**Autonomous underwater survey vehicle: product brief**

**Who needs it, and why**
- Coastal survey firms and environmental agencies map the seabed and log water quality from small boats without a crane.
- They need an untethered vehicle that two people can carry, launch and recover.

**What it must do**
- Survey for 10 hours at 3 knots, drawing 210 W on average; reach 5 knots.
- Work at 300 m in sea water of up to 30 °C; pass a pressure test at 1.25 times that depth.
- Float up by itself if power fails, with at least 0.5 kg of lift.
- Keep every electronics case below 60 °C.

**Handling**
- 85 kg or less, ready to dive. A grip at each end, either able to bear the whole vehicle.
- Fits a crate of 2.3 × 0.4 × 0.6 m with fins and masts on.
- Any electronics bay opens on the quay with hand tools, without disturbing the propulsion.

**Instruments it must carry (fixed sizes, mm)**
- Two side-looking sonar arrays, 524 × 44 × 23, aimed 20° below horizontal; processor 280 × 136 × 88, 3 kg, 50 W.
- Velocity log looking down: flange 124, spigot 80.
- Water sensor looking up: flange 115, spigot 60.
- Obstacle sonar looking ahead: 44 × 88 face.
- Inertial unit 88 × 110 × 80.
- Acoustic modem, radio and satellite masts, strobe, pinger, camera.

**Volume and cost**
- 15 a year.
- Build cost without instruments: €40,000. Special tooling: €10,000 in all.

**Our shop and suppliers**
- We machine, weld, work sheet metal, assemble and pressure-test. Regular suppliers cast, forge, extrude, mould plastics and rubber, lay up composites, print, cut gears, coat, and make circuit boards.

---

**What the brief turns into**

300 m of sea is 30 bar, so the proof test is 38 bar. Over a 220 mm seal that pushes the hull together with π × 110² × 3.8 = 144 kN. Ten hours at 210 W needs 2.1 kWh. Ashore, either grip may carry about 73 kg, or 720 N.

**Hull: how thick, how wide, how many pieces**

1. *Diameter 230.* The vehicle must displace about 73 litres to float its own mass. At 200 diameter the same volume needs 2.0 × (230/200)² = 2.65 m, too long for the crate. At 260 the arrays, cell row and tail keep their lengths, so it would displace some 93 litres and need ballasting to 95 kg, over the limit.

2. *Aluminium 6061-T6, 6 mm wall.* At proof the hoop stress is 3.8 × 112/6 = 71 MPa, against 240 MPa yield. For the plain wall, buckling governs. By the usual short-tube formula the longest tube, 614 mm, buckles near 79 bar; with a 4 mm wall it would buckle near 28 bar, short of 300 m. Titanium would save mass we don't need to save, at a price we can't pay.

3. *Three tubes, not one.* One 1,325 mm tube of this wall would buckle near 36 bar, below proof. Joint rings stiffen the hull and let each bay open by itself. The three rings are identical. Each has two O-rings a side, with the M5 lock screws on the wet side of them. Metal shoulders carry the end thrust.

4. *Few welds.* Welding softens this alloy to about 110 MPa. Only the water sensor's and velocity log's seats are welded in. The 18 points where outside fittings screw to the tubes are blind bosses: the sea presses each flange onto the tube, an O-ring seals it and a nut holds it inside.

**Flooded ends and covers**

5. Nose, sail, pod and tail fairing flood, so they carry no pressure and can be thin. One mould for a nose this size would take the whole tooling budget. They are sintered in PA12 nylon, as are fins and propeller.

**Steering inside a 0.4 m crate**

6. *Fins in an X.* An upright cross of these fins spans 410 mm over its tips. At 45° the fins are about 295 wide when straight and 327 at full 30° deflection, and stay above the pod's bottom.

7. *Fin torque.* At 5 knots a hard-over fin lifts ½ × 1,025 × 2.57² × 0.119 × 0.093 ≈ 37 N. If this acts at mid-chord, 24 mm behind the shaft, it takes 0.9 N·m. A servo gives 1.1 N·m, which leaves little for the friction of the seals. A 20:40 gear pair doubles it to 2.2 N·m; we rate the fin at 2, with 4 peak. With the force at mid-span, the outer of two 6900 bearings sees about 310 N, against a static rating over 1 kN. At 300 m the sea also pushes the 10 mm shaft in with 3 × 78.5 = 236 N, which the inner bearing takes.

8. *One servo core.* All four servos sit in a printed core that draws out forward while the fins stay mounted. Each shaft runs in a sealed cartridge.

**Pushing through the water**

9. *Two blades, 188 diameter, 190 pitch.* The propeller stays inside the hull's outline. The estimate at 5 knots is 64 N and 2.2 N·m at 1,130 rpm.

10. *Direct drive.* A frameless 48 V motor rated at 2.6 N·m covers that. A geared motor would be smaller, but the tail has room for a 90 mm stator, and a gearbox adds wear and noise. The stator is bonded into the aluminium tail housing, which leads its heat to the sea. The float round the housing slows that, so the motor's temperature is to be tested.

11. *Thrust and seals.* The sea pushes the 15 mm shaft in with 3 × 177 = 530 N at 300 m; thrust adds up to 100 N. A pair of 7201 angular-contact bearings takes both. Between two shaft seals lies oil, which a floating piston keeps at sea pressure, so the outer seal only keeps silt out.

**Energy and heat**

12. *Thirteen 44 Ah cells in series.* 13 × 3.7 × 44 = 2,116 Wh, in a row 358.5 long. The cells lie low for stability. Printed covers shut in both rows of terminals.

13. *Heat pipes.* Air and rails carry about 1 W/K from the sonar bay, so 50 W would put the processor some 50 K over the sea: 80 °C in warm water. Two flat heat pipes under the tray lead to aluminium blocks on the joint ring, adding an estimated 2.5 W/K. The navigation bay gets two shorter ones. Ending at the ring keeps the rack in one piece when it slides out.

**Cables**

14. Each joint ring holds a floating connector that mates as sections close. Power runs mainly to starboard, data to port. The motor's 500/48 = 10.4 A goes through contacts rated at 25 A. Two guide pins per ring lead the next section in. Wet leads enter by screwed penetrators.

**Making it**

- Rings, bulkhead, seats, tail pieces: turned aluminium, with sockets and grooves cut to shared profiles.
- Tubes: sawn, openings cut; sockets are cut after any welding, so distortion is machined away.
- Trays, decks, most plates: 5052 sheet, laser-cut, some bent.
- Rails: sawn 15 mm square bar.
- Covers, fins, propeller, servo core, runners: sintered PA12.
- Shafts: 316 stainless; the propeller's seal track is ground and hard chromed.
- Gears: hobbed, brass wheel on stainless pinion.
- Bought: instruments, cells, motor, servos, bearings, seals, connectors, heat pipes.

**Putting it together**

1. Weld the seats; machine and coat the tubes; fit bosses; pressure-test.
2. Build each rack on its joint ring and test it on the bench.
3. Fit sensors and arrays, slide in the racks, plug up.
4. Build fin cartridges, servo core and propeller drive into the tail.
5. Close the sections and draw a vacuum to prove the seals.
6. Add the nose weights, front handle, obstacle sonar and nose, then the rear handle, fins and propeller; trim in a tank.

For service, four screws free one side of a joint and two pry notches part it. The propeller's oil and seals stay untouched.

**Against the brief**

- 300 m and proof: to be tested. The arrays, log, water sensor, obstacle sonar, modem head and camera are rated at 300 m only, so their makers must confirm 38 bar, or blanks take their places in the test. The plain wall has margin; see the welds and holes below.
- 10 hours: missed. New cells give 2,116/210 = 10.1 h on paper, with no reserve for cold or ageing; at 80% of their capacity, where cells are usually retired, they give 8.1 h. Before release the thirteen cells must give way to thirteen larger ones, sized for both from the cell maker's data; expect a longer energy tube and a new trim. The model still has the 44 Ah cells and the shorter tube.
- 3 and 5 knots: to be tested; the motor has 18% torque in hand at 5 knots.
- Mass: met as drawn. The nominal mass is 70 kg; our estimate, cables, oil and paste included, is 73.7 kg of the 85 allowed. Each 100 mm of longer energy tube must weigh the 4.3 kg it displaces, so the larger cells may add 260 mm at most.
- Crate: met, 2.00 × 0.33 × 0.53 m in 2.3 × 0.4 × 0.6 m, and still met at 2.26 m long.
- Lift of 0.5 kg: to be tested; estimate 0.7 kg.
- Cases below 60 °C: to be tested. The processor should reach about 30 + 54 W/3.5 W/K = 45 °C, with 4 W from the log's electronics beside it, and the motor driver 30 + 15 W/0.6 W/K = 55 °C. The navigation bay's 37 W has still to be worked out, above all for the inertial unit, which stands ahead of the pipes.
- Grips: each to be tested at 1.5 times the finished vehicle's weight, as hand-lifting gear is, because a grip that fails drops it on its carriers; with today's battery that is 1.5 × 720 = 1,080 N, first upward and then along the hull, since a vehicle held by one grip hangs on end. Hanging on end is the harder on the front grip: the pull acts 91 mm above the foot of its leg, so the upper M6 screw, 33 mm above that foot, takes 1,080 × 91/33 = 3.0 kN of the 9.0 kN that it bears. At that screw's hole the leg bends with 1,080 × 58/360 = 174 MPa, or 202 MPa if the vehicle grows to 85 kg, against 240 MPa yield. The rear grip's M5 screws take at most 1.1 kN each, of 6.4 kN. The threads, 10 and 7 mm deep in the aluminium, bear some 13 and 7 kN. Nobody should lift the vehicle by the grips until both have passed.
- Instruments carried: met; all are drawn, at the brief's sizes where it gives them, with the arrays 20° below horizontal.
- Bay access: met; four M5 screws and two blades part any joint, and the tail comes away whole with its drive closed.
- Cost: not costed. Printed covers, one ring for three joints and plain bar and sheet serve it; no piece needs a mould. Quotes and shop hours must be added up against the €40,000, and welding and test fixtures against the €10,000.

**Weak spots still open**

- There is no drop weight. A leak of more than about 0.7 litres cancels the lift, so probes warn at 0.02 litres and the vehicle drives up. If power fails too, it sinks: it needs a drop weight unless the buyer agrees to do without.
- The centre of gravity lies only 10 mm below that of buoyancy. Righting moment is at most about 7.2 N·m, so propeller torque heels it some 18° at 5 knots unless the fins correct it. That takes 2.2/(4 × 0.154) = 3.6 N from each, and the steering program must see to it.
- Beside the welds we estimate 95 MPa at proof against 110. Some hole corners come close to yield, at 238 MPa against 240, and may set slightly at the first test. That is too close for an estimate: they must be calculated in detail before release, and get more metal if it doesn't hold.
- The node board's bus and servo plugs are alike but wired differently, as are the sensor board's depth and Ethernet plugs. One of each pair must get a plug that doesn't fit the other's socket. Names on the leads and beside the sockets would help, but neither is in the model yet.
- Fresh water needs extra foam, not yet designed.

design.py (build123d, millimetres) builds the pieces and their assembly, and ends with product, the parts list, where each made piece names the folder of its shop programs. Its other words: bodies: what moves as one, the first standing still; joins: how the copies of a body hold; joints: a tree, each at 0 in the pose drawn; couples: gears, screws, belts and cables; cables: drawn only; order: each copy with the way it comes from, and how far; show: about six seconds of the product at work; yearly: how many are made in a year; spec: the ratings, loads, sizes and flows of such a product; drives: what moves each axis; balances: it walks, flies, swims or balances. Part 1 of 5:

FILE: design.py
"""Autonomous underwater survey vehicle. In the vehicle's frame x runs aft from the nose and z up from the hull's axis."""
import functools
import itertools
import math
from typing import NamedTuple

from build123d import *


# ---------------------------------------------------------------- hull
LENGTH, HULL_R, AXIS_Z = 2000, 115, 187
# At the proof pressure of 38 bar the wall bears 61 MPa, and a section at a hole's edge 185 to 238 (188 at most on a dive to 300 m). No weld softens
# these, so they yield at 240. Beside the two seats' welds the wall bears 70, and 95 at the toes (75 at 300 m); there it yields at 110
HULL_WALL = 6  # it buckles at twice that pressure
NOSE_SEAM, SEAMS, TAIL_SEAM, FAIRING_END, STERN_X = 240, (855, 1270, 1565), 1685, 1920, 1957
CONE_SEAM, NECK_END = 1895, 1923  # the end cone's joint lies under the tail fairing, which slides off over the cone's neck
TAPER_X, TAPER_R = 1605, 780  # the tail is one arc
NOSE_ARCS = [(36, 90, 30), (260, 30, 9), (800, 9, 0)]  # from the blunt face aft: radius, and the slopes between which it holds
NOSE_WALL, FAIRING_WALL, SHELL_WALL, GAP = 4, 3.5, 3, 0.3  # printed covers and their play

# Section joints: a spigot with two O-rings, and radial screws on their wet side. Threads, countersinks and the seats of nuts are masked against
# the coatings, so that the screws bond each section to the next and to the anodes; jointing paste keeps the sea out of the threads
SEAL_R, TAIL_SEAL_R, CONE_SEAL_R = 110, 102.3, 46
RELIEF, RELIEF_L, RAMP_L, SOCKET_L = 1, 12.5, 3, 42  # a ring stands 0.73 over the seal bore, so it clears the screw holes
MOUTH_L, MOUTH_FLARE = 2.2, 0.8  # a lead-in of 20 degrees
SPIGOT_L, SPIGOT_PLAY, COLLAR = 41, 0.05, 1
SKIRT_L, SKIRT_T = 8, 3  # the skirt centres a spigot in the seal bore before its first ring comes to the holes
CORD, GROOVE_W, GROOVE_DEPTH, GROOVES = 3.53, 4.8, 2.8, (17, 25)  # ISO 3601 piston grooves
LOCK_S, LOCK_CLOCKS, LOCK_SINK = 8, (45, 135, 225, 315), 0.2
LOCK_THREAD, LOCK_DEPTH = 9.3, 10.6  # drilled to a stop, which leaves 4 of metal between the sea and the dry side
DOWEL, DOWEL_PROUD, DOWEL_CLOCK, DOWEL_SLOT, PIN_PRESS = (4, 10), 3.4, 180, (4.1, 10.5), 0.02  # a joint closes one way round only
GUIDE_AT, GUIDE_D, GUIDE_L, GUIDE_NOSE, GUIDE_STUD = (75.5, 40), 8, 35, 8, 7  # two pins lead a section in from 30 before home
PRY_NOTCH, PRY_CLOCK = (14, 3), 20  # two blades part a joint against the 700 N of its rings; the next section backs the collar there
RING_BORE_R, RING_RIB_R, RING_RIB, WEB_R, WEB = 103, 95, 15.5, 80, 4  # the rib backs the lock screws with 4 of metal, under and beside their holes
BULKHEAD_T, NOSE_SEAT_R, BULKHEAD_COLLAR_R = 20, 110.5, 113.7
COLLAR_RIM, COLLAR_ROOT, COLLAR_FILLET = 4, 8, 0.8  # the bulkhead's collar leads 144 kN into the tube at proof: 26 MPa of shear and 44 of bending
NOSE_SCREW_S, NOSE_CLOCKS = 13.5, range(30, 360, 60)
# Blind bosses take the screws of the outside fittings. The sea presses each onto its flange, a ring seals its neck, and a nut holds it
BOSS_D, BOSS_NECK_L, BOSS_THREAD, BOSS_FLANGE_D, BOSS_FLANGE_T, BOSS_KEY, BOSS_SPOT_D = 16, 4.9, 14, 20, 2.5, 18, 21
BOSS_CORD, BOSS_GROOVE, BOSS_RELIEF = 1.5, (-3.2, 2, 6.85), (1.5, 6.3)  # the groove's start, width and radius; the thread relief's width and radius

# ---------------------------------------------------------------- fittings on the hull
WINDOW_W, WINDOW_H, OBSTACLE_L, OBSTACLE_EAR = 44, 88, 70, 52  # obstacle sonar
FRAME_T, FRAME_BAR, FRAME_SCREW_Z = 30, 14, 20
STEADY_X, STEADY_Z, STEADY_TOP, STEADY_BOSS_D = 77, 90, 101, 22  # the screw that steadies the nose
PINGER_AT, PINGER_D, PINGER_L = (128, -60), 20, 90
# The nose weights level the vehicle against its tail. In sea water it has 0.7 kg of lift, and its centre of gravity lies 10 under
# that of its buoyancy. The trim weights in belly and pod balance about the latter. In fresh water they make way for foam blanks, and nose and sail
# take foam too
WEIGHT_R, WEIGHT_CORNER, WEIGHT_T, WEIGHT_COUNT, WEIGHT_HOLE_D, WEIGHT_HOLES = 101, (18, -44.5), 10, 8, 7.5, ((32, -84), (66, -58))
WEIGHT_PAD_T = 1  # with nylon washers and paint it insulates the weights from the bulkhead
HANDLE_X, HANDLE_TOP, HANDLE_T, HANDLE_EDGE = 155, 185, 12, 3
HANDLE_SLOT, HANDLE_SLOT_AT = (110, 34), (242, 154)
HANDLE_LEG, HANDLE_LEG_Z, HANDLE_SCREW_ZS = 20, 60, (70, 96)
CAN_X, CAN_D, CAN_TOP, CAN_FLANGE_D, CAN_SEAT_Z, CAN_FLANGE_T, CAN_SEAM_Z, CAN_SEAM = 347, 68, 195, 115, 118, 10, 145, 0.6
LOG_X, LOG_D, LOG_SEAT_Z, LOG_FLANGE_T = 506, 124, 123, 12
CAN_BORE, CAN_PCD, CAN_SEAT_L, LOG_BORE, LOG_PCD, LOG_SEAT_L, SEAT_DECK = 60, 96, 34, 80, 107, 40, 18
CAN_SEAT_WALL, LOG_SEAT_WALL = 12, 21  # the seats make up for the metal of their openings, and stay round so that their welds aren't bent
PROBE_X, PROBE_D, PROBE_TOP, PROBE_COLLAR = 420, 10, 205, 4
PROBE_BODY_D, PROBE_FOOT_Z, PROBE_LEAD_Z, PROBE_PORT_X = 16, 136, 148, 453
GUARD_TOP, GUARD_FOOT_X, GUARD_KNEE_X, GUARD_SLOPE_X, GUARD_END = 171, 441, 454, 495, 542
GUARD_TOE_X, GUARD_SOLE_W, GUARD_SOLE_T = 560, 30, 3.5
GUARD_BLOCK_W, GUARD_W, GUARD_SCREW_XS = 44, 22, (488, 526)
ARRAY_CLOCKS, ARRAY_X, ARRAY_FRONT, ARRAY_END, ARRAY_W, ARRAY_FACE_R = (110, -110), 258, 330, 854, 44, 146
SADDLE_R, TONGUE_R, TAB_R, RAMP_XS, RAMP_R = 123, 119.5, 122.5, (281, 314), 144
SADDLE_SCREW_XS, ARRAY_SCREW_XS, ARRAY_SCREW_Y, TAB_SCREW_AT, ARRAY_PORT_X = (376, 588, 795), (342, 840), 13, (268, 17), 314
BELLY_Z, BELLY_KNEE_X, BELLY_END = 134, 745, 825
BELLY_W, BELLY_SCREW_XS, TRIM_SIZE, TRIM_COUNT = 56, (610, 710), (170, 48, 4), 2
VENT_AT, VENT_BOSS, RELIEF_AT = (385, 55), (14, 2), (1137, 0)  # vacuum port, and the battery's relief valve
SAIL_X, SAIL_TOP_X, SAIL_TOP, SAIL_KNEE_X, SAIL_END, SAIL_END_Z, SAIL_EDGE = 1309, 1327, 195, 1533, 1613, 170, 2
SAIL_W, SAIL_TAPER_X, SAIL_DECK = 66, 1470, 12
MODEM_X, MODEM_D, MODEM_H = 1376, 92, 43
MASTS = [(1449, 11, 232), (1488, 13, 253), (1527, 14, 346)]  # x, diameter, top
MAST_SCREW_XS, MAST_SCREW_Z = (1432, 1466), 188
MAST_BAR_XS, MAST_BAR_T = (1424, 1536), 10
POD_X, POD_BOTTOM_X, POD_KNEE_X, POD_END, POD_EDGE = 1323, 1345, 1422, 1533, 3
POD_SLIT_X, POD_SLIT_Z, POD_SLIT = 1480, 152, (36, 2.5)
POD_W, CAMERA_Z, CAMERA_D, CAMERA_X, CAMERA_L = 56, -164, 32, 1343, 60
CAMERA_PLUG, CAMERA_THREAD, PLUG_WAY, PLUG_WAY_END = (15.5, 30), (12, 7, 1), 18, 1451  # micro wet-mate plug; cradle and weights leave it and its lead a way
POD_FLOOR_T, POD_WEIGHT_CORNERS, POD_WEIGHT_X, POD_WEIGHT_T, POD_WEIGHT_COUNT = 5, ((1416, 23), (1424, 23), (1497, 8)), 1470, 5, 4  # its corners: x and half the width
SAIL_PORT_XS, POD_PORT_X = (1368, 1430, 1454, 1478), 1424
BLOCK_SIZE, BLOCK_CROSS = (33, 24, 12), (10, 6)
SAIL_BLOCKS, POD_BLOCKS = ((1400, 25, (-1, 1)), (1505, 25, (1,))), ((1365, 20, (-1, 1)), (1450, 16, (1,)))  # x, the length of its side screws, and the ends that have them
ANODE_XS, ANODE_D, ANODE_T = (1401, 1461), 24, 4
NOSE_ANODE_AT, TAIL_ANODE_X, ANODE_WINDOW_D = (50, 45), 1714, 16  # in the flooded ends, beside their stainless steel
SOCKET_X, SOCKET_CLOCK, SOCKET_D = 1462, 42, 34
LOOP_X, LOOP_END, LOOP_TOP, LOOP_BAR, LOOP_SLOT_H, LOOP_EDGE = 1616, 1751, 170, 12, 31, 2
LOOP_T, LOOP_SCREW_XS, LOOP_SEAT, LOOP_RAMP_L, LOOP_GROOVE = 15, (1637, 1722), 7, 15, (11, 0.8)
PORT_SPOT_D, GLAND_H, ELBOW_Z, STEM_L = 18, 14, 15, 16  # M10 penetrators
PORT_NUTS = {10: (16, 8.4), BOSS_THREAD: (21, 7), 16: (24, 8)}  # thread: width across flats, and height; ISO 4032 and ISO 4035
SET_SCREW_L, MAST_STUD, INSERT_WALLS = 6, 8, 1  # heat-set inserts carry the set screws in plastic

# ---------------------------------------------------------------- fin drives; z runs out along the fin's axis
FIN_X, FIN_CHORD, FIN_SPAN, FIN_LEAD, FIN_ROOT = 1720, 119, 93, 35.5, 1.5
FINS = {"upper port": 45, "upper starboard": -45, "lower starboard": -135, "lower port": 135}
FIN_THICKNESS, FIN_RANGE = 14, 30
TANG_D, TANG_T, TANG_L, TANG_SCREW_Z, FIN_SHAFT_D = 9.2, 7.7, 55, 35, 10  # a D that clears the seals; 200 MPa with 150 N on the fin's tip
TANG_ROOT, TANG_CONE_L, TANG_RAMP_L = 8, 1.5, 2.6  # a cone of 15 degrees leads the seals up to the shaft, and the flat runs out at 30
# The cartridge and all on its shaft, measured from its seat
CARTRIDGE_SEAT, PORT_D, FLANGE_D, FLANGE_T, FLANGE_PCD = -11, 30, 52, 4, 40
SMALL_CORD, SMALL_GROOVE_W, PORT_GROOVE_Z, SHAFT_GROOVE_ZS, OIL_GROOVE_Z = 2, 2.65, -6, (-1.2, -8.2), -4.3
FIN_BEARING, FIN_BEARING_ZS = (10, 22, 6), (-16.5, -26.5)  # 6900
BORE_CLIP_D, BORE_CLIP_W, BORE_CLIP_LUG, CLIP_T, CLIP_GROOVE_W = 23, 2.5, 4.2, 1, 1.1  # DIN 472, 22 x 1
SHAFT_CLIP_D, SHAFT_CLIP_W, SHAFT_CLIP_T, SHAFT_GROOVE_W = 9.6, 1.3, 0.8, 0.9  # snap ring SW 10: it has no lugs, and turns 1.2 clear of the bore clip's
PRONG_ZS, STOP_SLOT_W, CROSS_PIN_Z, CROSS_PIN = (-29.5, -35.5), 19.3, -32.5, (4, 28)  # the pin meets the prongs at 35 degrees
MODULE, WHEEL_TEETH, PINION_TEETH, BACKLASH, MESH_PLAY = 1, 40, 20, 0.08, 0.15  # the centres stand open for the printed core
WHEEL_Z, WHEEL_T, WHEEL_HUB_D, WHEEL_HUB_L, PINION_T = -43.5, 7, 18, 8, 8
WHEEL_SLOT_W, E_CLIP, E_CLIP_THROAT = 4.05, (9, 18.5, 1.1), 7.5  # the wheel slides over the cross pin, and a DIN 6799 clip keeps it there
SHAFT_END_Z, MAGNET = -47, (6, 2.5)
# The servo core
SERVO_SIZE, SERVO_OFFSET, SERVO_EAR, SERVO_EAR_Z, SERVO_HOLES = (40, 20, 36), 10, (54, 2.5), -9, (48, 10)  # standard servo case
HORN_D, HORN_T, HORN_PCD, HORN_PILOT_D = 17, 4.5, 11, 4
ANGLE_BOARD, ANGLE_BOARD_X, ANGLE_BOARD_Z, ANGLE_HOLE_Y, ANGLE_HOLE_D, ANGLE_PLUG_X = (24, 28), 3, -62.5, 10.5, 2.4, 11
CORE_X, CORE_FACE_X, CORE_END_X, CORE_PILOT_R, CORE_SCREW_R, CORE_BORE_D = 1641, 1667, 1702, 95.5, 89, 18
CORE_RIB_T, CORE_FOOT, CORE_WALL, CORE_PLAY, CORE_DOWEL_CLOCK, LEAD_SLOT_W = 16, (30, 12), 8, 0.2, 6, 4.5

# ---------------------------------------------------------------- propeller drive
PROP_X, PROP_D, HUB_X, HUB_RS = 1984, 188, 1958.5, (28, 24)
PROP_PITCH = 190  # 3 knots at 680 rpm; 5 knots at 1130 rpm, with 64 N and 2.2 N m
BLADE_ROWS = [(18, 30, 12), (30, 37, 11), (45, 52, 8.5), (60, 60, 6.5), (75, 56, 4.8), (85, 44, 3.7), (91, 28, 2.6), (PROP_D / 2, 9, 1.6)]  # radius, chord, thickness
# Housing, motor, bearings and seals
HOUSING_KNEE_X, MOTOR_TUBE_X, MOTOR_TUBE_R, HOUSING_FLOOR_X, WEB_END_X = 1752, 1795, 52, 1790, 1806
HOUSING_STEPS = ((1771, 67), (1781, 56), (HOUSING_FLOOR_X, 46))  # x and radius; a boring bar reaches the first, and the others are milled
WEB_BORE_D, WEB_HOLE_D, WEB_HOLE_R = 28, 18, 31
STATOR_X, STATOR_L, STATOR_D, STATOR_BORE, WINDING_D, WINDING_L = 1818, 30, 90, 49.5, 80, 7
ROTOR_D, ROTOR_BORE, SLEEVE_D = 48, 30, 18
MAIN_BEARING, FRONT_BEARING_X, THRUST_X = (12, 32, 10), 1795, CONE_SEAM - SPIGOT_L + SKIRT_L  # 6201 and 7201
RETAINER_D, RETAINER_BORE, RETAINER_T, RETAINER_PCD = 56, 26, 3, 44
SHAFT_X, SHAFT_COLLAR_D, TRACK_D, PROP_SEAT_END = 1782, 17, 15, 1984
SHAFT_SEALS, SHAFT_SEAL_W, SEAL_CLIP_D, OIL_PLUG_X = ((1895, 26), (1944, 30)), 7, 31.4, 1938  # x and diameter
SEAL_WASHER = (17, 30, 3)  # ISO 7089; it backs the outer seal
PISTON_X, PISTON_BORE, PISTON_BORE_L, PISTON_L, PISTON_GROOVE_D = 1911, 10, 26, 10, 6.7  # it keeps the oil at the sea's pressure, with 0.6 ml each way
CONE_WELL_D, CONE_WELL_R, CONE_WELL_L, CONE_WELL_CLOCK = 18, 28, 38, 20  # they lighten the tail, and lie between the wet holes with 4.5 of metal or more to each
KEY, KEY_X, KEY_DEPTH, DRIVE_PIN, DRIVE_PIN_X = (20, 4), 1833, 2.5, (4, 24), 1962.5  # DIN 6885 key
FOAM_XS, FAIRING_SCREW_X, FAIRING_CLOCKS = (1758, 1885), 1694, (90, 180, 270)

# ---------------------------------------------------------------- racks, battery and electronics
RAIL, RAIL_Y, RAIL_PLAY, RAIL_HOLE_D = 15, 86.5, 0.5, 6.2
TRAY_T, TRAY_W, TRAY_FLOOR, TRAY_BEND_R, TRAY_S, TRAY_INSET = 2, 150.4, -66, 2, 18, 12
TRAY_WINDOW, TRAY_WINDOW_Z = (60, 28), -30
RUNNER_S, RUNNER_L, RUNNER_YS, RUNNER_STUD_Y, RUNNER_STUD, RUNNER_SEAT = 75, 40, (63, 81), 67, (3, 10), 3  # a rack slides in on two runners
# Two heat pipes under the floor of the sonar tray, and two under that of the navigation tray, lead the units' heat aft into blocks on the rack's
# joint ring, which the sea cools. Each unit is bedded on its floor, and each block on its ring, with thermal paste
PIPE_SECTION, SONAR_PIPE_L, NAVIGATION_PIPE_L = (10.3, 4), 450, 180  # a pipe of 8, flattened
PIPE_Y, PIPE_SETBACK, PIPE_BOND = 45, 1, 0.05  # it runs between the units' screws, and ends short of the ring's web
CONDENSER_L, CONDENSER_YS, CONDENSER_SLOPE, CONDENSER_SCREW_AT = 40, (24, 60), (12, 9.5), (33, -81)  # the slope clears the camera lead's grommet
CONDENSER_DROP, CONDENSER_PLAY, CONDENSER_CORNER, CONDENSER_CHAMFER = 0.5, 0.1, 1, 0.5  # it lies under the floor, and inside the ring's rib
CELL, CELL_COUNT, SPACER_T, TERMINAL_Y, TERMINAL_D, TERMINAL_H = (26.5, 148, 91), 13, 1, 58, 14, 4  # VDA PHEV2 cell
TERMINAL_STUD, PAD_T, SIDE_LINER_H = (6, 11), 1.5, 80  # a pad is drawn free; the cells squeeze it to a spacer's thickness
BUS_BAR_W, BUS_BAR_T, END_PLATE_T, LID_W, LID_T, LID_SCREW_Y, END_SCREW_ZS = 18, 2, 10, 84, 3, 25, (-52, -22)
PACK_SLOT = (10.5, 5.5)  # the rear end plate is pushed up to the cells, and then screwed tight
COVER_W, COVER_H, COVER_WALL, COVER_EAR, COVER_SCREW_Y = 25, 18.5, 1.5, (8.5, 3), 36.5  # a cover over each row of terminals; an ear's width and thickness
TAP_Y, TAP_Z, TAP_SLOT, LEAD_NOTCH_W = 51, 41, (22, 7), 6  # the cells' tap leads run inside it, and leave by a slot that passes their plug
BOARD_T, STANDOFF_D, STANDOFF_L, BOARD_HOLE_D, BOARD_HOLE_INSET = 1.6, 4.2, 10, 3.2, 4
NODE_BOARD, SENSOR_BOARD, POWER_BOARD, POWER_X, BMS_SIZE, BMS_X = (90, 82), (100, 70), (130, 76), 1125, (110, 76, 12), 950
NODE_PLUGS = {
    "supply": (-39, 18), "leak": (-39, -20), "bus": (39, -3), "command": (39, -19),
    **{f"power {k + 1}": (x, 35) for k, x in enumerate((-24, -8, 8, 24))},
    **{f"sensor {k + 1}": (x, -35) for k, x in enumerate((-24, -8, 8, 24))},
}
SENSOR_PLUGS = {
    "supply": (-44, 12), "bus": (44, 4), "ethernet": (44, -13), "leak 1": (-32, -29), "depth": (-14, -29), "obstacle": (26, -29),
    "log": (28, 29), "leak 2": (12, 29), "water": (-8, 29), "probe": (-28, 29),
}
POWER_PLUGS = {
    "battery": (-56, 19), "charge": (-56, -14), "motor": (56, 20), "forward": (56, -13), "computer": (41, 0), "tail": (56, 0),
    "control": (42, -32), "key": (-22, -32), "leak": (22, -32), "sensors": (-22, -15),
}
PLUG_D, PLUG_H, POLE_PITCH = 11, 8, 7.2  # XT60 plug
DECK_X, DECK_L, SENSOR_DECK_X, SENSOR_DECK_L = 1526, 46, 300, 76
TAIL_PLATE_D, POST_R, POST_CLOCKS, POST_L, POST_KEY, POST_STUD = 187, 89, (30, 150, 210, 330), 90, 7, 8
# At each joint ring a floating connector mates as the sections close; s is measured aft from the seam.
LOOM_SIZE, LOOM_Z, LOOM_EAR_Y, LOOM_EAR_T, LOOM_BACK, LOOM_NOSE = (84, 22), 52, 47.5, 3, 5, 6
PLATE_T, PLUG_PLATE_S, BRIDGE_SCREW_S, SOCKET_SCREW_Y = 3, 9, 25, 68
# A leak probe stands at each end of each bay; its electrodes end 1.5 over the bilge, where 0.02 litres reach them.
LEAK_Z, CORE_LEAK_Z, LEAK_SIZE, ELECTRODE_D, ELECTRODE_Y, ELECTRODE_L, ELECTRODE_DROP = -86, -60, (10, 22, 5), 1.5, 7, 44, 21.5

PITCH = {2.5: 0.45, 3: 0.5, 4: 0.7, 5: 0.8, 6: 1, 8: 1.25, 10: 1.5, 14: 1, 16: 1.5}
CLEARANCE = {2.5: 2.9, 3: 3.4, 4: 4.5, 5: 5.5, 6: 6.6, 10: 10.2, 16: 16.25}
BASE = (Align.CENTER, Align.CENTER, Align.MIN)
TOP = (Align.CENTER, Align.CENTER, Align.MAX)
FLIP, AFT, AHEAD = Rot(180, 0, 0), Rot(0, 90, 0), Rot(0, -90, 0)
PORTWARD, STARBOARD = Rot(90, 0, 0), Rot(-90, 0, 0)


# ================================================================ sketches, places and holes
def outline(points, plane=Plane.XY):
    """A closed outline; a third number is the radius of the arc that ends at that point."""
    with BuildSketch(plane) as sketch:
        with BuildLine():
            for a, b in zip(points, [*points[1:], points[0]]):
                if len(b) == 2:
                    Line(a[:2], b)
                elif abs(b[2]) < 2 * HULL_R or plane != Plane.XY:
                    RadiusArc(a[:2], b[:2], b[2])
                else:  # an arc whose centre lies beyond the axis revolves better as a spline
                    arc = RadiusArc(a[:2], b[:2], b[2], mode=Mode.PRIVATE)
                    Spline(*[arc @ (k / 8) for k in range(9)])
        make_face()
    return sketch.sketch


def rounded(points, plane=Plane.XY):
    """A polygon; a third number rounds that corner."""
    with BuildSketch(plane) as sketch:
        Polygon(*[p[:2] for p in points], align=None)
        for x, y, radius in (p for p in points if len(p) > 2):
            fillet(sketch.vertices().sort_by_distance((x, y, 0))[0], radius)
    return sketch.sketch


def band(start, width, r0, r1):
    """The section of a ring or a groove."""
    return [(start, r0), (start + width, r0), (start + width, r1), (start, r1)]


def laid(profile, start, way=1):
    """A profile moved to start along its axis, running that way."""
    return [(start + way * s, *rest) for s, *rest in profile]


def mirrored(half):
    """An outline that is symmetric about its x axis, from its half."""
    return [*half, *[(x, -y, *rest) for x, y, *rest in half[::-1]]]


def skin_r(x, under=0):
    """The radius of the hull at x, or of a face that lies so far under its skin."""
    return HULL_R - TAPER_R + math.sqrt((TAPER_R - under) ** 2 - max(x - TAPER_X, 0) ** 2)


def on_skin(x, clock):
    """A place on the hull, z square to the skin; clock runs from the top toward port."""
    rake = math.degrees(math.asin(max(x - TAPER_X, 0) / TAPER_R))
    return Rot(clock, 0, 0) * Pos(x, 0, skin_r(x)) * Rot(0, rake, 0)


def radial(x, clock, r):
    return Rot(clock, 0, 0) * Pos(x, 0, r)


def circle_of(pcd, count, first=0):
    return [Rot(0, 0, first + 360 * k / count) * Pos(pcd / 2, 0, 0) for k in range(count)]


def corners(length, width):
    return [Pos(i * length / 2, j * width / 2, 0) for i in (-1, 1) for j in (-1, 1)]


def lift(z):
    return Pos(0, 0, z)


def on_each(places, spots):
    return [place * spot for place in places for spot in spots]


class Drilled(NamedTuple):
    """A drilled hole; at is its mouth, with z pointing out."""
    at: Location
    d: float
    depth: float
    pitch: float = 0
    thread: float = 0
    sink: float = 0


def plain(at, d, depth):
    return Drilled(at, d, depth)


def sunk(at, size, depth, deeper=0):
    """A clearance hole, countersunk for ISO 10642."""
    return Drilled(at, CLEARANCE[size], depth, sink=round(2.24 * size + 2 * deeper, 2))


def tapped(at, size, thread, pitch=None, depth=None):
    """A tapped hole, drilled two pitches past its thread unless a depth is given."""
    pitch = pitch or PITCH[size]
    return Drilled(at, size, depth or round(thread + 2 * pitch, 1), pitch, thread)


@functools.cache
def hole_section(d, depth, pitch, thread, sink):
    core = (d - pitch) / 2
    mouth = [(1, sink / 2), (0, sink / 2), ((d - sink) / 2, d / 2)] if sink else [(1, d / 2)]
    run_out = [(-thread, d / 2), (-thread, core)] if pitch else []
    return outline([(1, 0), *mouth, *run_out, (-depth, core), (-depth - 0.6 * core, 0)], Plane.ZX)


def drill(holes):
    """Cuts the holes from the part that is being built."""
    add([h.at * Solid.revolve(hole_section(*h[1:]).face(), 360, Axis.Z) for h in holes], mode=Mode.SUBTRACT)


def bore(places, d, depth, above=0):
    """Cuts flat-bottomed holes from the part that is being built."""
    with Locations(*[p * lift(above) for p in places]):
        Cylinder(d / 2, depth + above, align=TOP, mode=Mode.SUBTRACT)


def mouths(place, holes, above=0):
    """Where the screws of these holes sit, when their piece stands at place."""
    return [place * h.at * lift(above) for h in holes]


def socket(seal_r):
    return [(0, seal_r + RELIEF + MOUTH_FLARE), (MOUTH_L, seal_r + RELIEF), (RELIEF_L, seal_r + RELIEF), (RELIEF_L + RAMP_L, seal_r), (SOCKET_L, seal_r)]


def spigot(seal_r):
    land, nose = seal_r + RELIEF - 2 * SPIGOT_PLAY, seal_r - SPIGOT_PLAY
    return [(0, land), (RELIEF_L - 1, land), (RELIEF_L, nose), (SPIGOT_L - 1, nose), (SPIGOT_L, nose - 1)]


def skirt(seal_r, bore_r):
    """The inside of a spigot's end, from its bore on."""
    root = SPIGOT_L - SKIRT_L
    return [(root - 0.5, bore_r), (root, bore_r + 0.5), (root, seal_r - SKIRT_T), (SPIGOT_L, seal_r - SKIRT_T)]


def mouth_notches(way):
    """The dowel's slot and the pry notches of a socket that runs that way: clock, width and depth."""
    return [(DOWEL_CLOCK, *DOWEL_SLOT), *[(way * PRY_CLOCK + turn, *PRY_NOTCH) for turn in (0, 180)]]


def cut_notches(mouth, way, seal_r):
    for clock, width, depth in mouth_notches(way):
        with Locations(radial(mouth, clock, seal_r)):
            Box(2 * depth, width, 30, mode=Mode.SUBTRACT)


def ring_grooves(shoulder, way):
    """Where the two O-ring grooves of a spigot begin."""
    return [shoulder + way * (s + GROOVE_W / 2) - GROOVE_W / 2 for s in GROOVES]


def cut_grooves(starts, seal_r):
    for start in starts:
        revolve(outline(band(start, GROOVE_W, seal_r - GROOVE_DEPTH, seal_r + 1)), Axis.X, mode=Mode.SUBTRACT)


def lock_taps(x, seal_r):
    return [tapped(radial(x, clock, spigot(seal_r)[0][1]), 5, LOCK_THREAD, depth=LOCK_DEPTH) for clock in LOCK_CLOCKS]


def dowel_hole(at):
    return plain(at, DOWEL[0] - PIN_PRESS, DOWEL[1] - DOWEL_PROUD + 1)


def spigot_dowel(x, seal_r):
    return dowel_hole(radial(x, DOWEL_CLOCK, spigot(seal_r)[0][1]))


def lock_holes(x, r, deeper=LOCK_SINK):
    return [sunk(radial(x, clock, r), 5, 11, deeper) for clock in LOCK_CLOCKS]


# ================================================================ pressure hull
class Port(NamedTuple):
    """A spot-faced hole in a tube; its fitting seals on the spot face, and has a nut inside."""
    x: float
    clock: float
    thread: float = 10
    spot: float = PORT_SPOT_D

    @property
    def seat(self):
        return radial(self.x, self.clock, math.floor(10 * math.sqrt(HULL_R ** 2 - self.spot ** 2 / 4) - 1) / 10)

    @property
    def nut(self):
        return radial(self.x, self.clock, math.sqrt((HULL_R - HULL_WALL) ** 2 - PORT_NUTS[self.thread][0] ** 2 / 4)) * FLIP


class Tube(NamedTuple):
    start: float
    end: float
    bosses: list
    ports: list
    seats: list

    @property
    def length(self):
        return self.end - self.start

    @property
    def origin(self):
        return Pos(self.start, 0, 0)

    @property
    def locks(self):
        return lock_holes(LOCK_S, HULL_R) + lock_holes(self.length - LOCK_S, HULL_R)

    @property
    def boss_holes(self):
        return [Drilled(self.origin.inverse() * b.seat, BOSS_D, HULL_WALL + 1, sink=BOSS_D + 0.8) for b in self.bosses]

    @property
    def holes(self):
        return [*self.locks, *[plain(self.origin.inverse() * p.seat, CLEARANCE[p.thread], HULL_WALL + 1) for p in self.ports]]


def bosses(xs, *clocks):
    return [Port(x, clock, BOSS_THREAD, BOSS_SPOT_D) for clock in clocks for x in xs]


ARRAY_PORTS = [Port(ARRAY_PORT_X, clock) for clock in ARRAY_CLOCKS]
PROBE_PORT, VENT_PORT, RELIEF_PORT = Port(PROBE_PORT_X, 0), Port(*VENT_AT, 16, 30), Port(*RELIEF_AT)
SAIL_PORTS, POD_PORT = [Port(x, 0) for x in SAIL_PORT_XS], Port(POD_PORT_X, 180)
SOCKET_PORTS = [Port(SOCKET_X, side * SOCKET_CLOCK, 16, SOCKET_D + 1) for side in (1, -1)]
ANODE_BOSSES = bosses(ANODE_XS, 90, -90)
BLOCK_BOSSES = bosses([x for x, *_ in SAIL_BLOCKS], 0) + bosses([x for x, *_ in POD_BLOCKS], 180)
BOSS_FACE_R = BLOCK_BOSSES[0].seat.position.Z + BOSS_FLANGE_T  # a fitting bears on this face, so its screw's pull doesn't pass through the wall
SONAR_TUBE = Tube(
    NOSE_SEAM, SEAMS[0] - COLLAR, bosses(SADDLE_SCREW_XS, *ARRAY_CLOCKS) + bosses(GUARD_SCREW_XS, 0) + bosses(BELLY_SCREW_XS, 180),
    [*ARRAY_PORTS, PROBE_PORT, VENT_PORT], [(CAN_X, 0, CAN_FLANGE_D), (LOG_X, 180, LOG_D)])
ENERGY_TUBE = Tube(SEAMS[0] + COLLAR, SEAMS[1] - COLLAR, [], [RELIEF_PORT], [])
NAVIGATION_TUBE = Tube(SEAMS[1] + COLLAR, SEAMS[2] - COLLAR, BLOCK_BOSSES + ANODE_BOSSES, [*SAIL_PORTS, POD_PORT, *SOCKET_PORTS], [])
TUBES = [SONAR_TUBE, ENERGY_TUBE, NAVIGATION_TUBE]


def hull_tube(tube):
    """Drawn tube. Its seats, if it has any, are welded in first; then sockets and holes are cut, each hole 30 or more from a weld."""
    end = [*socket(SEAL_R), (SOCKET_L, HULL_R - HULL_WALL)]
    own = tube.origin.inverse()
    with BuildPart() as part:
        revolve(outline([(tube.length, HULL_R), (0, HULL_R), *end, *laid(end, tube.length, -1)[::-1]]), Axis.X)
        for x, clock, d in tube.seats:
            bore([own * on_skin(x, clock)], d, 35, above=1)
        for port in tube.ports + tube.bosses:
            bore([own * port.seat], port.spot, 0, above=3)
        cut_notches(0, 1, SEAL_R)
        cut_notches(tube.length, -1, SEAL_R)
        drill(tube.boss_holes + tube.holes)
    return part.part


def make_sonar_tube():
    return hull_tube(SONAR_TUBE)


def make_energy_tube():
    return hull_tube(ENERGY_TUBE)


def make_navigation_tube():
    return hull_tube(NAVIGATION_TUBE)


BOSS_NECK_R, BOSS_STEM_R, BOSS_RELIEF_Z = BOSS_D / 2 - 0.02, BOSS_THREAD / 2, -BOSS_NECK_L - BOSS_RELIEF[0]
BOSS_PROFILE = [(-STEM_L, BOSS_STEM_R - 0.7), (0.7 - STEM_L, BOSS_STEM_R), (-BOSS_NECK_L, BOSS_STEM_R), (-BOSS_NECK_L, BOSS_NECK_R - 0.4),
                (0.4 - BOSS_NECK_L, BOSS_NECK_R), (0, BOSS_NECK_R), (0, BOSS_FLANGE_D / 2), (BOSS_FLANGE_T, BOSS_FLANGE_D / 2)]
BOSS_HOLES = [tapped(lift(BOSS_FLANGE_T), 6, 10.5)]


def make_blind_boss():
    """z = 0 is its seat on the tube; a spanner holds it by two flats."""
    with BuildPart() as part:
        revolve(outline([(-STEM_L, 0), *BOSS_PROFILE, (BOSS_FLANGE_T, 0)], Plane.ZX), Axis.Z)
        for groove in (BOSS_GROOVE, (BOSS_RELIEF_Z, *BOSS_RELIEF)):
            revolve(outline(band(*groove, BOSS_D), Plane.ZX), Axis.Z, mode=Mode.SUBTRACT)
        Box(2 * BOSS_FLANGE_D, BOSS_KEY, 3 * STEM_L, mode=Mode.INTERSECT)
        drill(BOSS_HOLES)
    return part.part


def cut_boss_pockets(xs, origin):
    """Lets the part that is being built down onto the flanges of its bosses."""
    bore([Pos(x - origin, 0, BOSS_FACE_R) for x in xs], BOSS_SPOT_D, 6)


class Seat(NamedTuple):
    """A nozzle welded through the sonar tube; z = 0 is the face that the sensor is screwed to."""
    d: float
    bore: float
    length: float
    pcd: float
    wall: float

    @property
    def outside(self):
        r = self.d / 2 - 0.1
        return [(0, r - 0.5), (-0.5, r), (0.5 - self.length, r), (-self.length, r - 0.5)]

    @property
    def inside(self):
        r, room = self.bore / 2, self.d / 2 - self.wall
        return [(0, r + 1), (-3, r), (-SEAT_DECK, r), (-SEAT_DECK, room), (-self.length, room)]

    @property
    def holes(self):
        return [tapped(p, 5, 11.5) for p in circle_of(self.pcd, 6, 30)]


CAN_SEAT, LOG_SEAT = Seat(CAN_FLANGE_D, CAN_BORE, CAN_SEAT_L, CAN_PCD, CAN_SEAT_WALL), Seat(LOG_D, LOG_BORE, LOG_SEAT_L, LOG_PCD, LOG_SEAT_WALL)
CAN_PLACE, LOG_PLACE = radial(CAN_X, 0, CAN_SEAT_Z), radial(LOG_X, 180, LOG_SEAT_Z)


def sensor_seat(seat):
    with BuildPart() as part:
        revolve(outline([*seat.outside, *seat.inside[::-1]], Plane.ZX), Axis.Z)
        drill(seat.holes)
    return part.part


def make_can_seat():
    return sensor_seat(CAN_SEAT)


def make_log_seat():
    return sensor_seat(LOG_SEAT)


RING_OUTSIDE = [(COLLAR, HULL_R - 0.2), *laid(spigot(SEAL_R), COLLAR)]  # one half, from the middle
RING_RIB_FLANK = [(RING_RIB, RING_RIB_R), (RING_RIB, RING_BORE_R)]
RING_INSIDE = [(WEB - 0.5, WEB_R), (WEB, WEB_R + 0.5), (WEB, RING_RIB_R), *RING_RIB_FLANK, *laid(skirt(SEAL_R, RING_BORE_R), COLLAR)]
RING_GROOVES = ring_grooves(-COLLAR, -1) + ring_grooves(COLLAR, 1)
RING_RAIL_HOLES = [plain(Pos(WEB, y, 0) * AFT, RAIL_HOLE_D, 2 * WEB + 1) for y in (-RAIL_Y, RAIL_Y)]
RING_PROBE_HOLE = plain(Pos(-WEB, 0, LEAK_Z) * AHEAD, CLEARANCE[3], 2 * WEB + 1)
RING_GUIDE_HOLES = [tapped(Pos(WEB, side * GUIDE_AT[0], GUIDE_AT[1]) * AFT, 5, 2 * WEB + 2) for side in (-1, 1)]
RING_DOWELS = [spigot_dowel(side * (COLLAR + LOCK_S), SEAL_R) for side in (-1, 1)]
RING_SOCKET_HOLES = [tapped(Pos(-WEB, y, LOOM_Z) * AHEAD, 4, 2 * WEB + 2) for y in (-SOCKET_SCREW_Y, SOCKET_SCREW_Y)]
RING_CONDENSER_HOLES = [plain(Pos(WEB, side * CONDENSER_SCREW_AT[0], CONDENSER_SCREW_AT[1]) * AFT, CLEARANCE[6], 2 * WEB + 1) for side in (1, -1)]
RING_HOLES = [*lock_taps(-COLLAR - LOCK_S, SEAL_R), *lock_taps(COLLAR + LOCK_S, SEAL_R), *RING_RAIL_HOLES, RING_PROBE_HOLE, *RING_GUIDE_HOLES, *RING_SOCKET_HOLES,
              *RING_CONDENSER_HOLES]
RING_PLACES = [Pos(x, 0, 0) for x in SEAMS]


def make_joint_ring():
    half = [*RING_OUTSIDE, *RING_INSIDE[::-1]]
    with BuildPart() as part:
        revolve(outline([*half, *laid(half, 0, -1)[::-1]]), Axis.X)
        cut_grooves(RING_GROOVES, SEAL_R)
        drill(RING_HOLES + RING_DOWELS)
    return part.part


BULKHEAD_PLACE = Pos(NOSE_SEAM, 0, 0)
BULKHEAD_FRONT = [(-BULKHEAD_T, NOSE_SEAT_R - 1), (1 - BULKHEAD_T, NOSE_SEAT_R), (-COLLAR_ROOT, NOSE_SEAT_R), (-COLLAR_RIM, BULKHEAD_COLLAR_R)]
LAND_R = spigot(SEAL_R)[0][1]
BULKHEAD_BACK = [(0, BULKHEAD_COLLAR_R), (0, LAND_R + COLLAR_FILLET), (COLLAR_FILLET, LAND_R, -COLLAR_FILLET), *spigot(SEAL_R)[1:]]
BULKHEAD_INSIDE = [(0, RING_RIB_R), *laid(RING_RIB_FLANK, -COLLAR), *skirt(SEAL_R, RING_BORE_R)]
BULKHEAD_PORTS = [tapped(Pos(-BULKHEAD_T, y, -10) * AHEAD, 10, BULKHEAD_T + 3.5) for y in (50, -50)]  # depth sensor, sonar lead
BULKHEAD_PIN_HOLES = [tapped(Pos(0, y, 0) * AFT, 6, 11.5) for y in (-RAIL_Y, RAIL_Y)]
BULKHEAD_WEIGHT_HOLES = [tapped(Pos(-BULKHEAD_T, side * y, z) * AHEAD, 6, 9) for side in (-1, 1) for y, z in WEIGHT_HOLES]
BULKHEAD_ANODE_HOLES = [tapped(Pos(-BULKHEAD_T, side * NOSE_ANODE_AT[0], NOSE_ANODE_AT[1]) * AHEAD, 6, 9.5) for side in (-1, 1)]
BULKHEAD_PROBE_HOLE, BULKHEAD_DOWELS = tapped(Pos(0, 0, LEAK_Z) * AFT, 3, 6), [spigot_dowel(LOCK_S, SEAL_R)]
BULKHEAD_HOLES = [
    *lock_taps(LOCK_S, SEAL_R), *BULKHEAD_PORTS, *BULKHEAD_PIN_HOLES, *BULKHEAD_WEIGHT_HOLES, *BULKHEAD_ANODE_HOLES, BULKHEAD_PROBE_HOLE,
    *[tapped(radial(-NOSE_SCREW_S, clock, NOSE_SEAT_R), 4, 9) for clock in NOSE_CLOCKS],
    *[tapped(Pos(-BULKHEAD_T, 0, z) * AHEAD, 6, 12.5) for z in (*HANDLE_SCREW_ZS, FRAME_SCREW_Z, -FRAME_SCREW_Z)]]


def make_bulkhead():
    with BuildPart() as part:
        revolve(outline([(-BULKHEAD_T, 0), *BULKHEAD_FRONT, *BULKHEAD_BACK, *BULKHEAD_INSIDE[::-1], (0, 0)]), Axis.X)
        cut_grooves(ring_grooves(0, 1), SEAL_R)
        drill(BULKHEAD_HOLES + BULKHEAD_DOWELS)
    return part.part


# The three turned tail pieces are measured from the seams at which they begin or end.
SHELL_X = SEAMS[2] + COLLAR
SHELL_PLACE, HOUSING_PLACE, CONE_PLACE = Pos(SHELL_X, 0, 0), Pos(TAIL_SEAM, 0, 0), Pos(CONE_SEAM, 0, 0)
SHELL_L, SHELL_RIB_R, SHELL_RIB_X = TAIL_SEAM - SHELL_X, 99.5, LOOP_SCREW_XS[0] - 7 - SHELL_X
SHELL_OUTSIDE = laid([(SHELL_X, HULL_R), (TAPER_X, HULL_R), (TAIL_SEAM, skin_r(TAIL_SEAM), TAPER_R)], -SHELL_X)
SHELL_FRONT_BORE = [*socket(SEAL_R), (SOCKET_L + 1, SEAL_R - 1), (SHELL_RIB_X, SEAL_R - 1), (SHELL_RIB_X, SHELL_RIB_R)]
SHELL_BACK_BORE = laid([*socket(TAIL_SEAL_R), (SOCKET_L, SHELL_RIB_R)], SHELL_L, -1)
TAPER_SINK = 1.2  # on the taper a head lies flush with the lower edge of its hole
SHELL_LOCKS = lock_holes(LOCK_S, HULL_R) + lock_holes(SHELL_L - LOCK_S, round(skin_r(TAIL_SEAM - LOCK_S - 7), 1), TAPER_SINK)
LOOP_TAPS = [tapped(radial(LOOP_SCREW_XS[0] - SHELL_X, 0, skin_r(LOOP_SCREW_XS[0])), 5, 8.5, depth=9.8),
             tapped(radial(LOOP_SCREW_XS[1] - TAIL_SEAM, 0, skin_r(LOOP_SCREW_XS[1], FAIRING_WALL + GAP)), 5, 11)]
SHELL_HOLES = [*SHELL_LOCKS, LOOP_TAPS[0]]


def make_tail_shell():
    with BuildPart() as part:
        revolve(outline([*SHELL_OUTSIDE, *SHELL_BACK_BORE, *SHELL_FRONT_BORE[::-1]]), Axis.X)
        cut_notches(0, 1, SEAL_R)
        cut_notches(SHELL_L, -1, TAIL_SEAL_R)
        drill(SHELL_HOLES)
    return part.part


FIN_PLACES = [on_skin(FIN_X, clock) for clock in FINS.values()]
CARTRIDGE_PLACES = [p * lift(CARTRIDGE_SEAT) for p in FIN_PLACES]
UNDER = FAIRING_WALL + GAP
HOUSING_FRONT = laid(spigot(TAIL_SEAL_R), 0, -1)[::-1]

HOUSING_BACK = laid([(TAIL_SEAM, skin_r(TAIL_SEAM, UNDER)), (HOUSING_KNEE_X, skin_r(HOUSING_KNEE_X, UNDER), TAPER_R - UNDER),
                     (MOTOR_TUBE_X, MOTOR_TUBE_R), (CONE_SEAM - 0.5, MOTOR_TUBE_R), (CONE_SEAM, MOTOR_TUBE_R - 0.5)], -TAIL_SEAM)
HOUSING_ROOM = laid([*laid(skirt(TAIL_SEAL_R, CORE_PILOT_R), TAIL_SEAM, -1)[::-1], (CORE_FACE_X, CORE_PILOT_R), (CORE_FACE_X, 85), (FIN_X - 18, 85),
                     (FIN_X - 10, 82), (HOUSING_KNEE_X + 5, 82), HOUSING_STEPS[0]], -TAIL_SEAM)  # it narrows under the taps of anode and cartridges
HOUSING_FLOOR = laid([*[(x, r) for (top, _), (floor, r) in itertools.pairwise(HOUSING_STEPS) for x in (top, floor)], (HOUSING_FLOOR_X, WEB_BORE_D / 2)], -TAIL_SEAM)
MOTOR_BORE = laid([*laid(socket(CONE_SEAL_R), CONE_SEAM, -1), (CONE_SEAM - SOCKET_L - 2, STATOR_D / 2), (STATOR_X, STATOR_D / 2),
                   (STATOR_X, WINDING_D / 2 + 1.5), (WEB_END_X, WINDING_D / 2 + 1.5)], -TAIL_SEAM)
FRONT_SEAT = laid([(WEB_END_X, MAIN_BEARING[1] / 2 + 0.5), (WEB_END_X - 0.5, MAIN_BEARING[1] / 2), (FRONT_BEARING_X - 1, MAIN_BEARING[1] / 2),
                   (FRONT_BEARING_X - 1, WEB_BORE_D / 2)], -TAIL_SEAM)
PORT_TAPS = [tapped(p, 4, 7.1, depth=8.2) for p in circle_of(FLANGE_PCD, 4, 45)]
PORT_SPOT, PORT_DEPTH = FLANGE_D + 0.5, 22
CORE_CLOCKS, CORE_STEP, HOUSING_END = (0, 90, 180, 270), CORE_FACE_X - TAIL_SEAM, CONE_SEAM - TAIL_SEAM
POST_TAPS = [tapped(radial(CORE_STEP, clock, POST_R) * AHEAD, 4, 9.5) for clock in POST_CLOCKS]
HOUSING_DOWELS = [spigot_dowel(-LOCK_S, TAIL_SEAL_R), dowel_hole(radial(CORE_STEP, CORE_DOWEL_CLOCK, CORE_SCREW_R) * AHEAD)]
HOUSING_LOCKS = lock_holes(HOUSING_END - LOCK_S, MOTOR_TUBE_R)
TAIL_ANODE_SEAT = HOUSING_PLACE.inverse() * on_skin(TAIL_ANODE_X, 180) * lift(-UNDER - ANODE_T - GAP)
HOUSING_HOLES = [
    *lock_taps(-LOCK_S, TAIL_SEAL_R), *HOUSING_LOCKS, LOOP_TAPS[1], *POST_TAPS, tapped(TAIL_ANODE_SEAT, 6, 9.5),
    *[tapped(HOUSING_PLACE.inverse() * on_skin(FAIRING_SCREW_X, clock) * lift(-UNDER), 4, 9.5) for clock in FAIRING_CLOCKS],
    *[tapped(radial(CORE_STEP, clock, CORE_SCREW_R) * AHEAD, 4, 9.5) for clock in CORE_CLOCKS],
    *[plain(radial(WEB_END_X - TAIL_SEAM, clock, WEB_HOLE_R) * AFT, WEB_HOLE_D, WEB_END_X - HOUSING_FLOOR_X + 1) for clock in range(30, 360, 60)]]


def make_tail_housing():
    seats = [HOUSING_PLACE.inverse() * p for p in CARTRIDGE_PLACES]
    with BuildPart() as part:
        revolve(outline([*HOUSING_FRONT, *HOUSING_BACK, *MOTOR_BORE, *FRONT_SEAT, *reversed(HOUSING_ROOM + HOUSING_FLOOR)]), Axis.X)
        cut_grooves(ring_grooves(0, -1), TAIL_SEAL_R)
        cut_notches(HOUSING_END, -1, CONE_SEAL_R)
        bore(seats, PORT_SPOT, 0, above=12)
        bore([TAIL_ANODE_SEAT], ANODE_D + 1, 0, above=8)
        drill([Drilled(p, PORT_D, PORT_DEPTH, sink=PORT_D + 1.6) for p in seats])
        drill([h._replace(at=p * h.at) for p in seats for h in PORT_TAPS] + HOUSING_HOLES + HOUSING_DOWELS)
    return part.part


THRUST_END = THRUST_X + 2 * MAIN_BEARING[2]
CONE_FRONT = laid(spigot(CONE_SEAL_R), 0, -1)[::-1]
NECK_R = skin_r(NECK_END)
CONE_BACK = laid([(CONE_SEAM, MOTOR_TUBE_R), (CONE_SEAM + 2, MOTOR_TUBE_R), (CONE_SEAM + 8, NECK_R), (NECK_END, NECK_R), (STERN_X, skin_r(STERN_X), TAPER_R)], -CONE_SEAM)
CONE_LAND_R = TRACK_D / 2 + 0.5
THRUST_BORE = laid([*laid(skirt(CONE_SEAL_R, MAIN_BEARING[1] / 2), CONE_SEAM, -1)[::-1], (THRUST_END, MAIN_BEARING[1] / 2),
                    (THRUST_END, RETAINER_BORE / 2), (THRUST_END + 6, RETAINER_BORE / 2), (THRUST_END + 6, CONE_LAND_R)], -CONE_SEAM)
(INNER_SEAL_X, INNER_SEAL_D), (OUTER_SEAL_X, OUTER_SEAL_D) = SHAFT_SEALS
SEAL_WASHER_X, OIL_ROOM_R, OIL_ROOM_X = OUTER_SEAL_X - SEAL_WASHER[2], INNER_SEAL_D / 2 + 0.5, INNER_SEAL_X + SHAFT_SEAL_W + 2
SEAL_BORE = laid([(STERN_X, OUTER_SEAL_D / 2 + 0.7), (STERN_X - 2, OUTER_SEAL_D / 2), (SEAL_WASHER_X, OUTER_SEAL_D / 2), (SEAL_WASHER_X, OIL_ROOM_R),
                  (OIL_ROOM_X, OIL_ROOM_R), (OIL_ROOM_X - 1.5, INNER_SEAL_D / 2), (INNER_SEAL_X, INNER_SEAL_D / 2), (INNER_SEAL_X, CONE_LAND_R)], -CONE_SEAM)
SEAL_CLIP_X, SEAL_CLIP_GROOVE_W, SEAL_CLIP_SIZE = OUTER_SEAL_X + SHAFT_SEAL_W, 1.3, (3, 4.8, 1.2)  # DIN 472, 30 x 1.2: width, lug and thickness
OIL_PLUG_SINK = 0.5
OIL_PLUG_HOLE = tapped(CONE_PLACE.inverse() * on_skin(OIL_PLUG_X, 180), 6, 14, depth=34)._replace(sink=sunk(Location(), 6, 0, OIL_PLUG_SINK).sink)
RETAINER_SPOTS = circle_of(RETAINER_PCD, 4, CONE_WELL_CLOCK + 45)
PISTON_MOUTH, THRUST_FACE = radial(PISTON_X - CONE_SEAM, 0, NECK_R), Pos(THRUST_X - CONE_SEAM, 0, 0) * AHEAD
CONE_REAMED = [spigot_dowel(-LOCK_S, CONE_SEAL_R), Drilled(PISTON_MOUTH, PISTON_BORE, PISTON_BORE_L, sink=PISTON_BORE + 1.6)]
CONE_HOLES = [*lock_taps(-LOCK_S, CONE_SEAL_R), OIL_PLUG_HOLE, plain(PISTON_MOUTH, 4, round(NECK_R - OIL_ROOM_R + 1)),
              *[tapped(THRUST_FACE * p, 3, 8) for p in RETAINER_SPOTS],
              *[plain(THRUST_FACE * p, CONE_WELL_D, CONE_WELL_L) for p in circle_of(2 * CONE_WELL_R, 4, CONE_WELL_CLOCK)]]


def make_end_cone():
    """Oil goes in at the plug below, and drives the air out through the piston's bore above."""
    with BuildPart() as part:
        revolve(outline([*CONE_FRONT, *CONE_BACK, *SEAL_BORE, *THRUST_BORE[::-1]]), Axis.X)
        cut_grooves(ring_grooves(0, -1), CONE_SEAL_R)
        revolve(outline(band(SEAL_CLIP_X - CONE_SEAM, SEAL_CLIP_GROOVE_W, CONE_LAND_R, SEAL_CLIP_D / 2)), Axis.X, mode=Mode.SUBTRACT)
        drill(CONE_HOLES + CONE_REAMED)
    return part.part


PISTON_PLACE, PISTON_STROKE = CONE_PLACE * PISTON_MOUTH * lift(-PISTON_BORE_L / 2), (PISTON_BORE_L - PISTON_L) / 2
PISTON_R, PISTON_HOLES = PISTON_BORE / 2 - 0.06, [tapped(lift(PISTON_L / 2), 3, 4)]
PISTON_PROFILE = [(PISTON_L / 2, PISTON_R - 0.5), (PISTON_L / 2 - 0.5, PISTON_R), (0.5 - PISTON_L / 2, PISTON_R), (-PISTON_L / 2, PISTON_R - 0.5)]


def make_oil_piston():
    """The sea presses it onto the oil, so the outer seal only keeps out the silt, and the inner one runs clean. A screw in its top draws it."""
    with BuildPart() as part:
        revolve(outline([(PISTON_L / 2, 0), *PISTON_PROFILE, (-PISTON_L / 2, 0)], Plane.ZX), Axis.Z)
        revolve(outline(band(-SMALL_GROOVE_W / 2, SMALL_GROOVE_W, PISTON_GROOVE_D / 2, PISTON_BORE), Plane.ZX), Axis.Z, mode=Mode.SUBTRACT)
        drill(PISTON_HOLES)
    return part.part


# ================================================================ nose
NOSE_HOLES = [sunk(radial(NOSE_SEAM - NOSE_SCREW_S, clock, HULL_R), 4, 6, LOCK_SINK) for clock in NOSE_CLOCKS]
BULKHEAD_FACE = NOSE_SEAM - BULKHEAD_T


def nose_line(under=0):
    """The nose's tangent arcs from its face aft, so far under the skin."""
    x, r, points = 0, HULL_R - sum(radius * (math.cos(math.radians(b)) - math.cos(math.radians(a))) for radius, a, b in NOSE_ARCS), []
    for radius, a, b in NOSE_ARCS:
        points = points or [(under, r)]
        a, b = math.radians(a), math.radians(b)
        x, r = x + radius * (math.sin(a) - math.sin(b)), r + radius * (math.cos(b) - math.cos(a))
        points.append((x + under * math.sin(b), r - under * math.cos(b), radius - under))
    return points


def reverse(line):
    """A line of arcs, run the other way."""
    return [line[-1][:2], *[(*a[:2], *[-radius for radius in b[2:]]) for a, b in zip(line[-2::-1], line[::-1])]]


def make_nose_fairing():
    rim_r, lip_r = NOSE_SEAT_R + 0.2, BULKHEAD_COLLAR_R + GAP
    lip = laid([(0, lip_r), (COLLAR_RIM + GAP, lip_r), (COLLAR_ROOT + GAP, rim_r)], NOSE_SEAM, -1)  # it covers the bulkhead's collar
    inner = nose_line(NOSE_WALL)
    inner[-1] = (BULKHEAD_FACE - 12, rim_r, inner[-1][2])
    with BuildPart() as part:
        revolve(outline([(0, 0), *nose_line(), (NOSE_SEAM, HULL_R), *lip, *reverse(inner), (NOSE_WALL, 0)]), Axis.X)
        with Locations((STEADY_X, 0, STEADY_Z)):
            Cylinder(STEADY_BOSS_D / 2, STEADY_TOP - STEADY_Z, align=BASE)
        with BuildSketch(Plane.YZ):
            RectangleRounded(WINDOW_W + 2 * GAP, WINDOW_H + 2 * GAP, 3)
        extrude(amount=10, both=True, mode=Mode.SUBTRACT)
        with Locations((HANDLE_X - 2, 0, 100)):  # slot for the handle, which also lets the air out
            Box(100, HANDLE_T + 2 * GAP, 30, align=(Align.MIN, Align.CENTER, Align.MIN), mode=Mode.SUBTRACT)
        drill([*NOSE_HOLES, plain(Pos(STEADY_X, 0, STEADY_TOP), CLEARANCE[6], 12), plain(radial(205, 180, HULL_R), 8, 8)])
    return part.part


FRAME_PLACE = Pos(BULKHEAD_FACE, 0, 0)
FRAME_L, FRAME_Z, FRAME_FOOT_Z = BULKHEAD_FACE - OBSTACLE_L, WINDOW_H / 2, PINGER_AT[1] - 18
PINGER_X, PINGER_SEAT_D = PINGER_AT[0] - BULKHEAD_FACE, PINGER_D + 0.2
FRAME_OUTLINE = [(0, -FRAME_Z, 2), (0, FRAME_Z, 2), (FRAME_BAR - FRAME_L, FRAME_Z, 8), (FRAME_BAR - FRAME_L, STEADY_Z, 1), (-FRAME_L, STEADY_Z, 1),
                 (-FRAME_L, -OBSTACLE_EAR - 9, 2), (PINGER_X - 16, FRAME_FOOT_Z, 15), (PINGER_X + 14, FRAME_FOOT_Z, 10), (PINGER_X + 40, -FRAME_Z, 10)]
FRAME_WINDOW = (FRAME_L - 2 * FRAME_BAR, 2 * FRAME_Z - 24, 6)
FRAME_FOOT_HOLES = [plain(Pos(0, 0, z) * AFT, CLEARANCE[6], FRAME_BAR + 1) for z in (-FRAME_SCREW_Z, FRAME_SCREW_Z)]
FRAME_SONAR_HOLES = [tapped(Pos(-FRAME_L, 0, z) * AHEAD, 5, 11.5, depth=FRAME_BAR + 2) for z in (-OBSTACLE_EAR, OBSTACLE_EAR)]
FRAME_CLAMP_HOLE = plain(Pos(PINGER_X, 0, FRAME_FOOT_Z) * FLIP, 6 + INSERT_WALLS, 11)
FRAME_HOLES = [*FRAME_FOOT_HOLES, *FRAME_SONAR_HOLES, FRAME_CLAMP_HOLE, tapped(Pos(STEADY_X - BULKHEAD_FACE, 0, STEADY_Z), 6, 16),
               *[plain(Pos(-FRAME_L, 0, z) * AHEAD, 11, FRAME_BAR + 1) for z in (-FRAME_SCREW_Z, FRAME_SCREW_Z)]]


def make_sonar_frame():
    with BuildPart() as part:
        extrude(rounded(FRAME_OUTLINE, Plane.XZ), FRAME_T / 2, both=True)
        with BuildSketch(Plane.XZ):
            with Locations((-FRAME_L / 2, 0)):
                RectangleRounded(*FRAME_WINDOW)
            with Locations((PINGER_X, PINGER_AT[1])):
                Circle(PINGER_SEAT_D / 2)
        extrude(amount=FRAME_T, both=True, mode=Mode.SUBTRACT)
        drill(FRAME_HOLES)
    return part.part


def nose_plates(before, thickness):
    """The places of a pair of plates whose backs lie so far before the bulkhead."""
    return [Pos(BULKHEAD_FACE - before - thickness / 2, 0, 0) * Rot(0, 0, side * 90) * Rot(90, 0, 0) * lift(-thickness / 2) for side in (-1, 1)]


WEIGHT_PLACES = [p for k in range(WEIGHT_COUNT) for p in nose_plates(WEIGHT_PAD_T + k * WEIGHT_T, WEIGHT_T)]


def nose_plate(thickness):
    with BuildPart() as part:
        with BuildSketch() as sketch:
            Circle(WEIGHT_R)
            with Locations(WEIGHT_CORNER):
                Rectangle(WEIGHT_R, WEIGHT_R, align=(Align.MIN, Align.MAX), mode=Mode.INTERSECT)
            fillet(sketch.vertices(), 5)
            with Locations(*WEIGHT_HOLES):
                Circle(WEIGHT_HOLE_D / 2, mode=Mode.SUBTRACT)
        extrude(amount=thickness)
    return part.part


def make_nose_weight():
    """One stack lies low on each side of the sonar frame."""
    return nose_plate(WEIGHT_T)
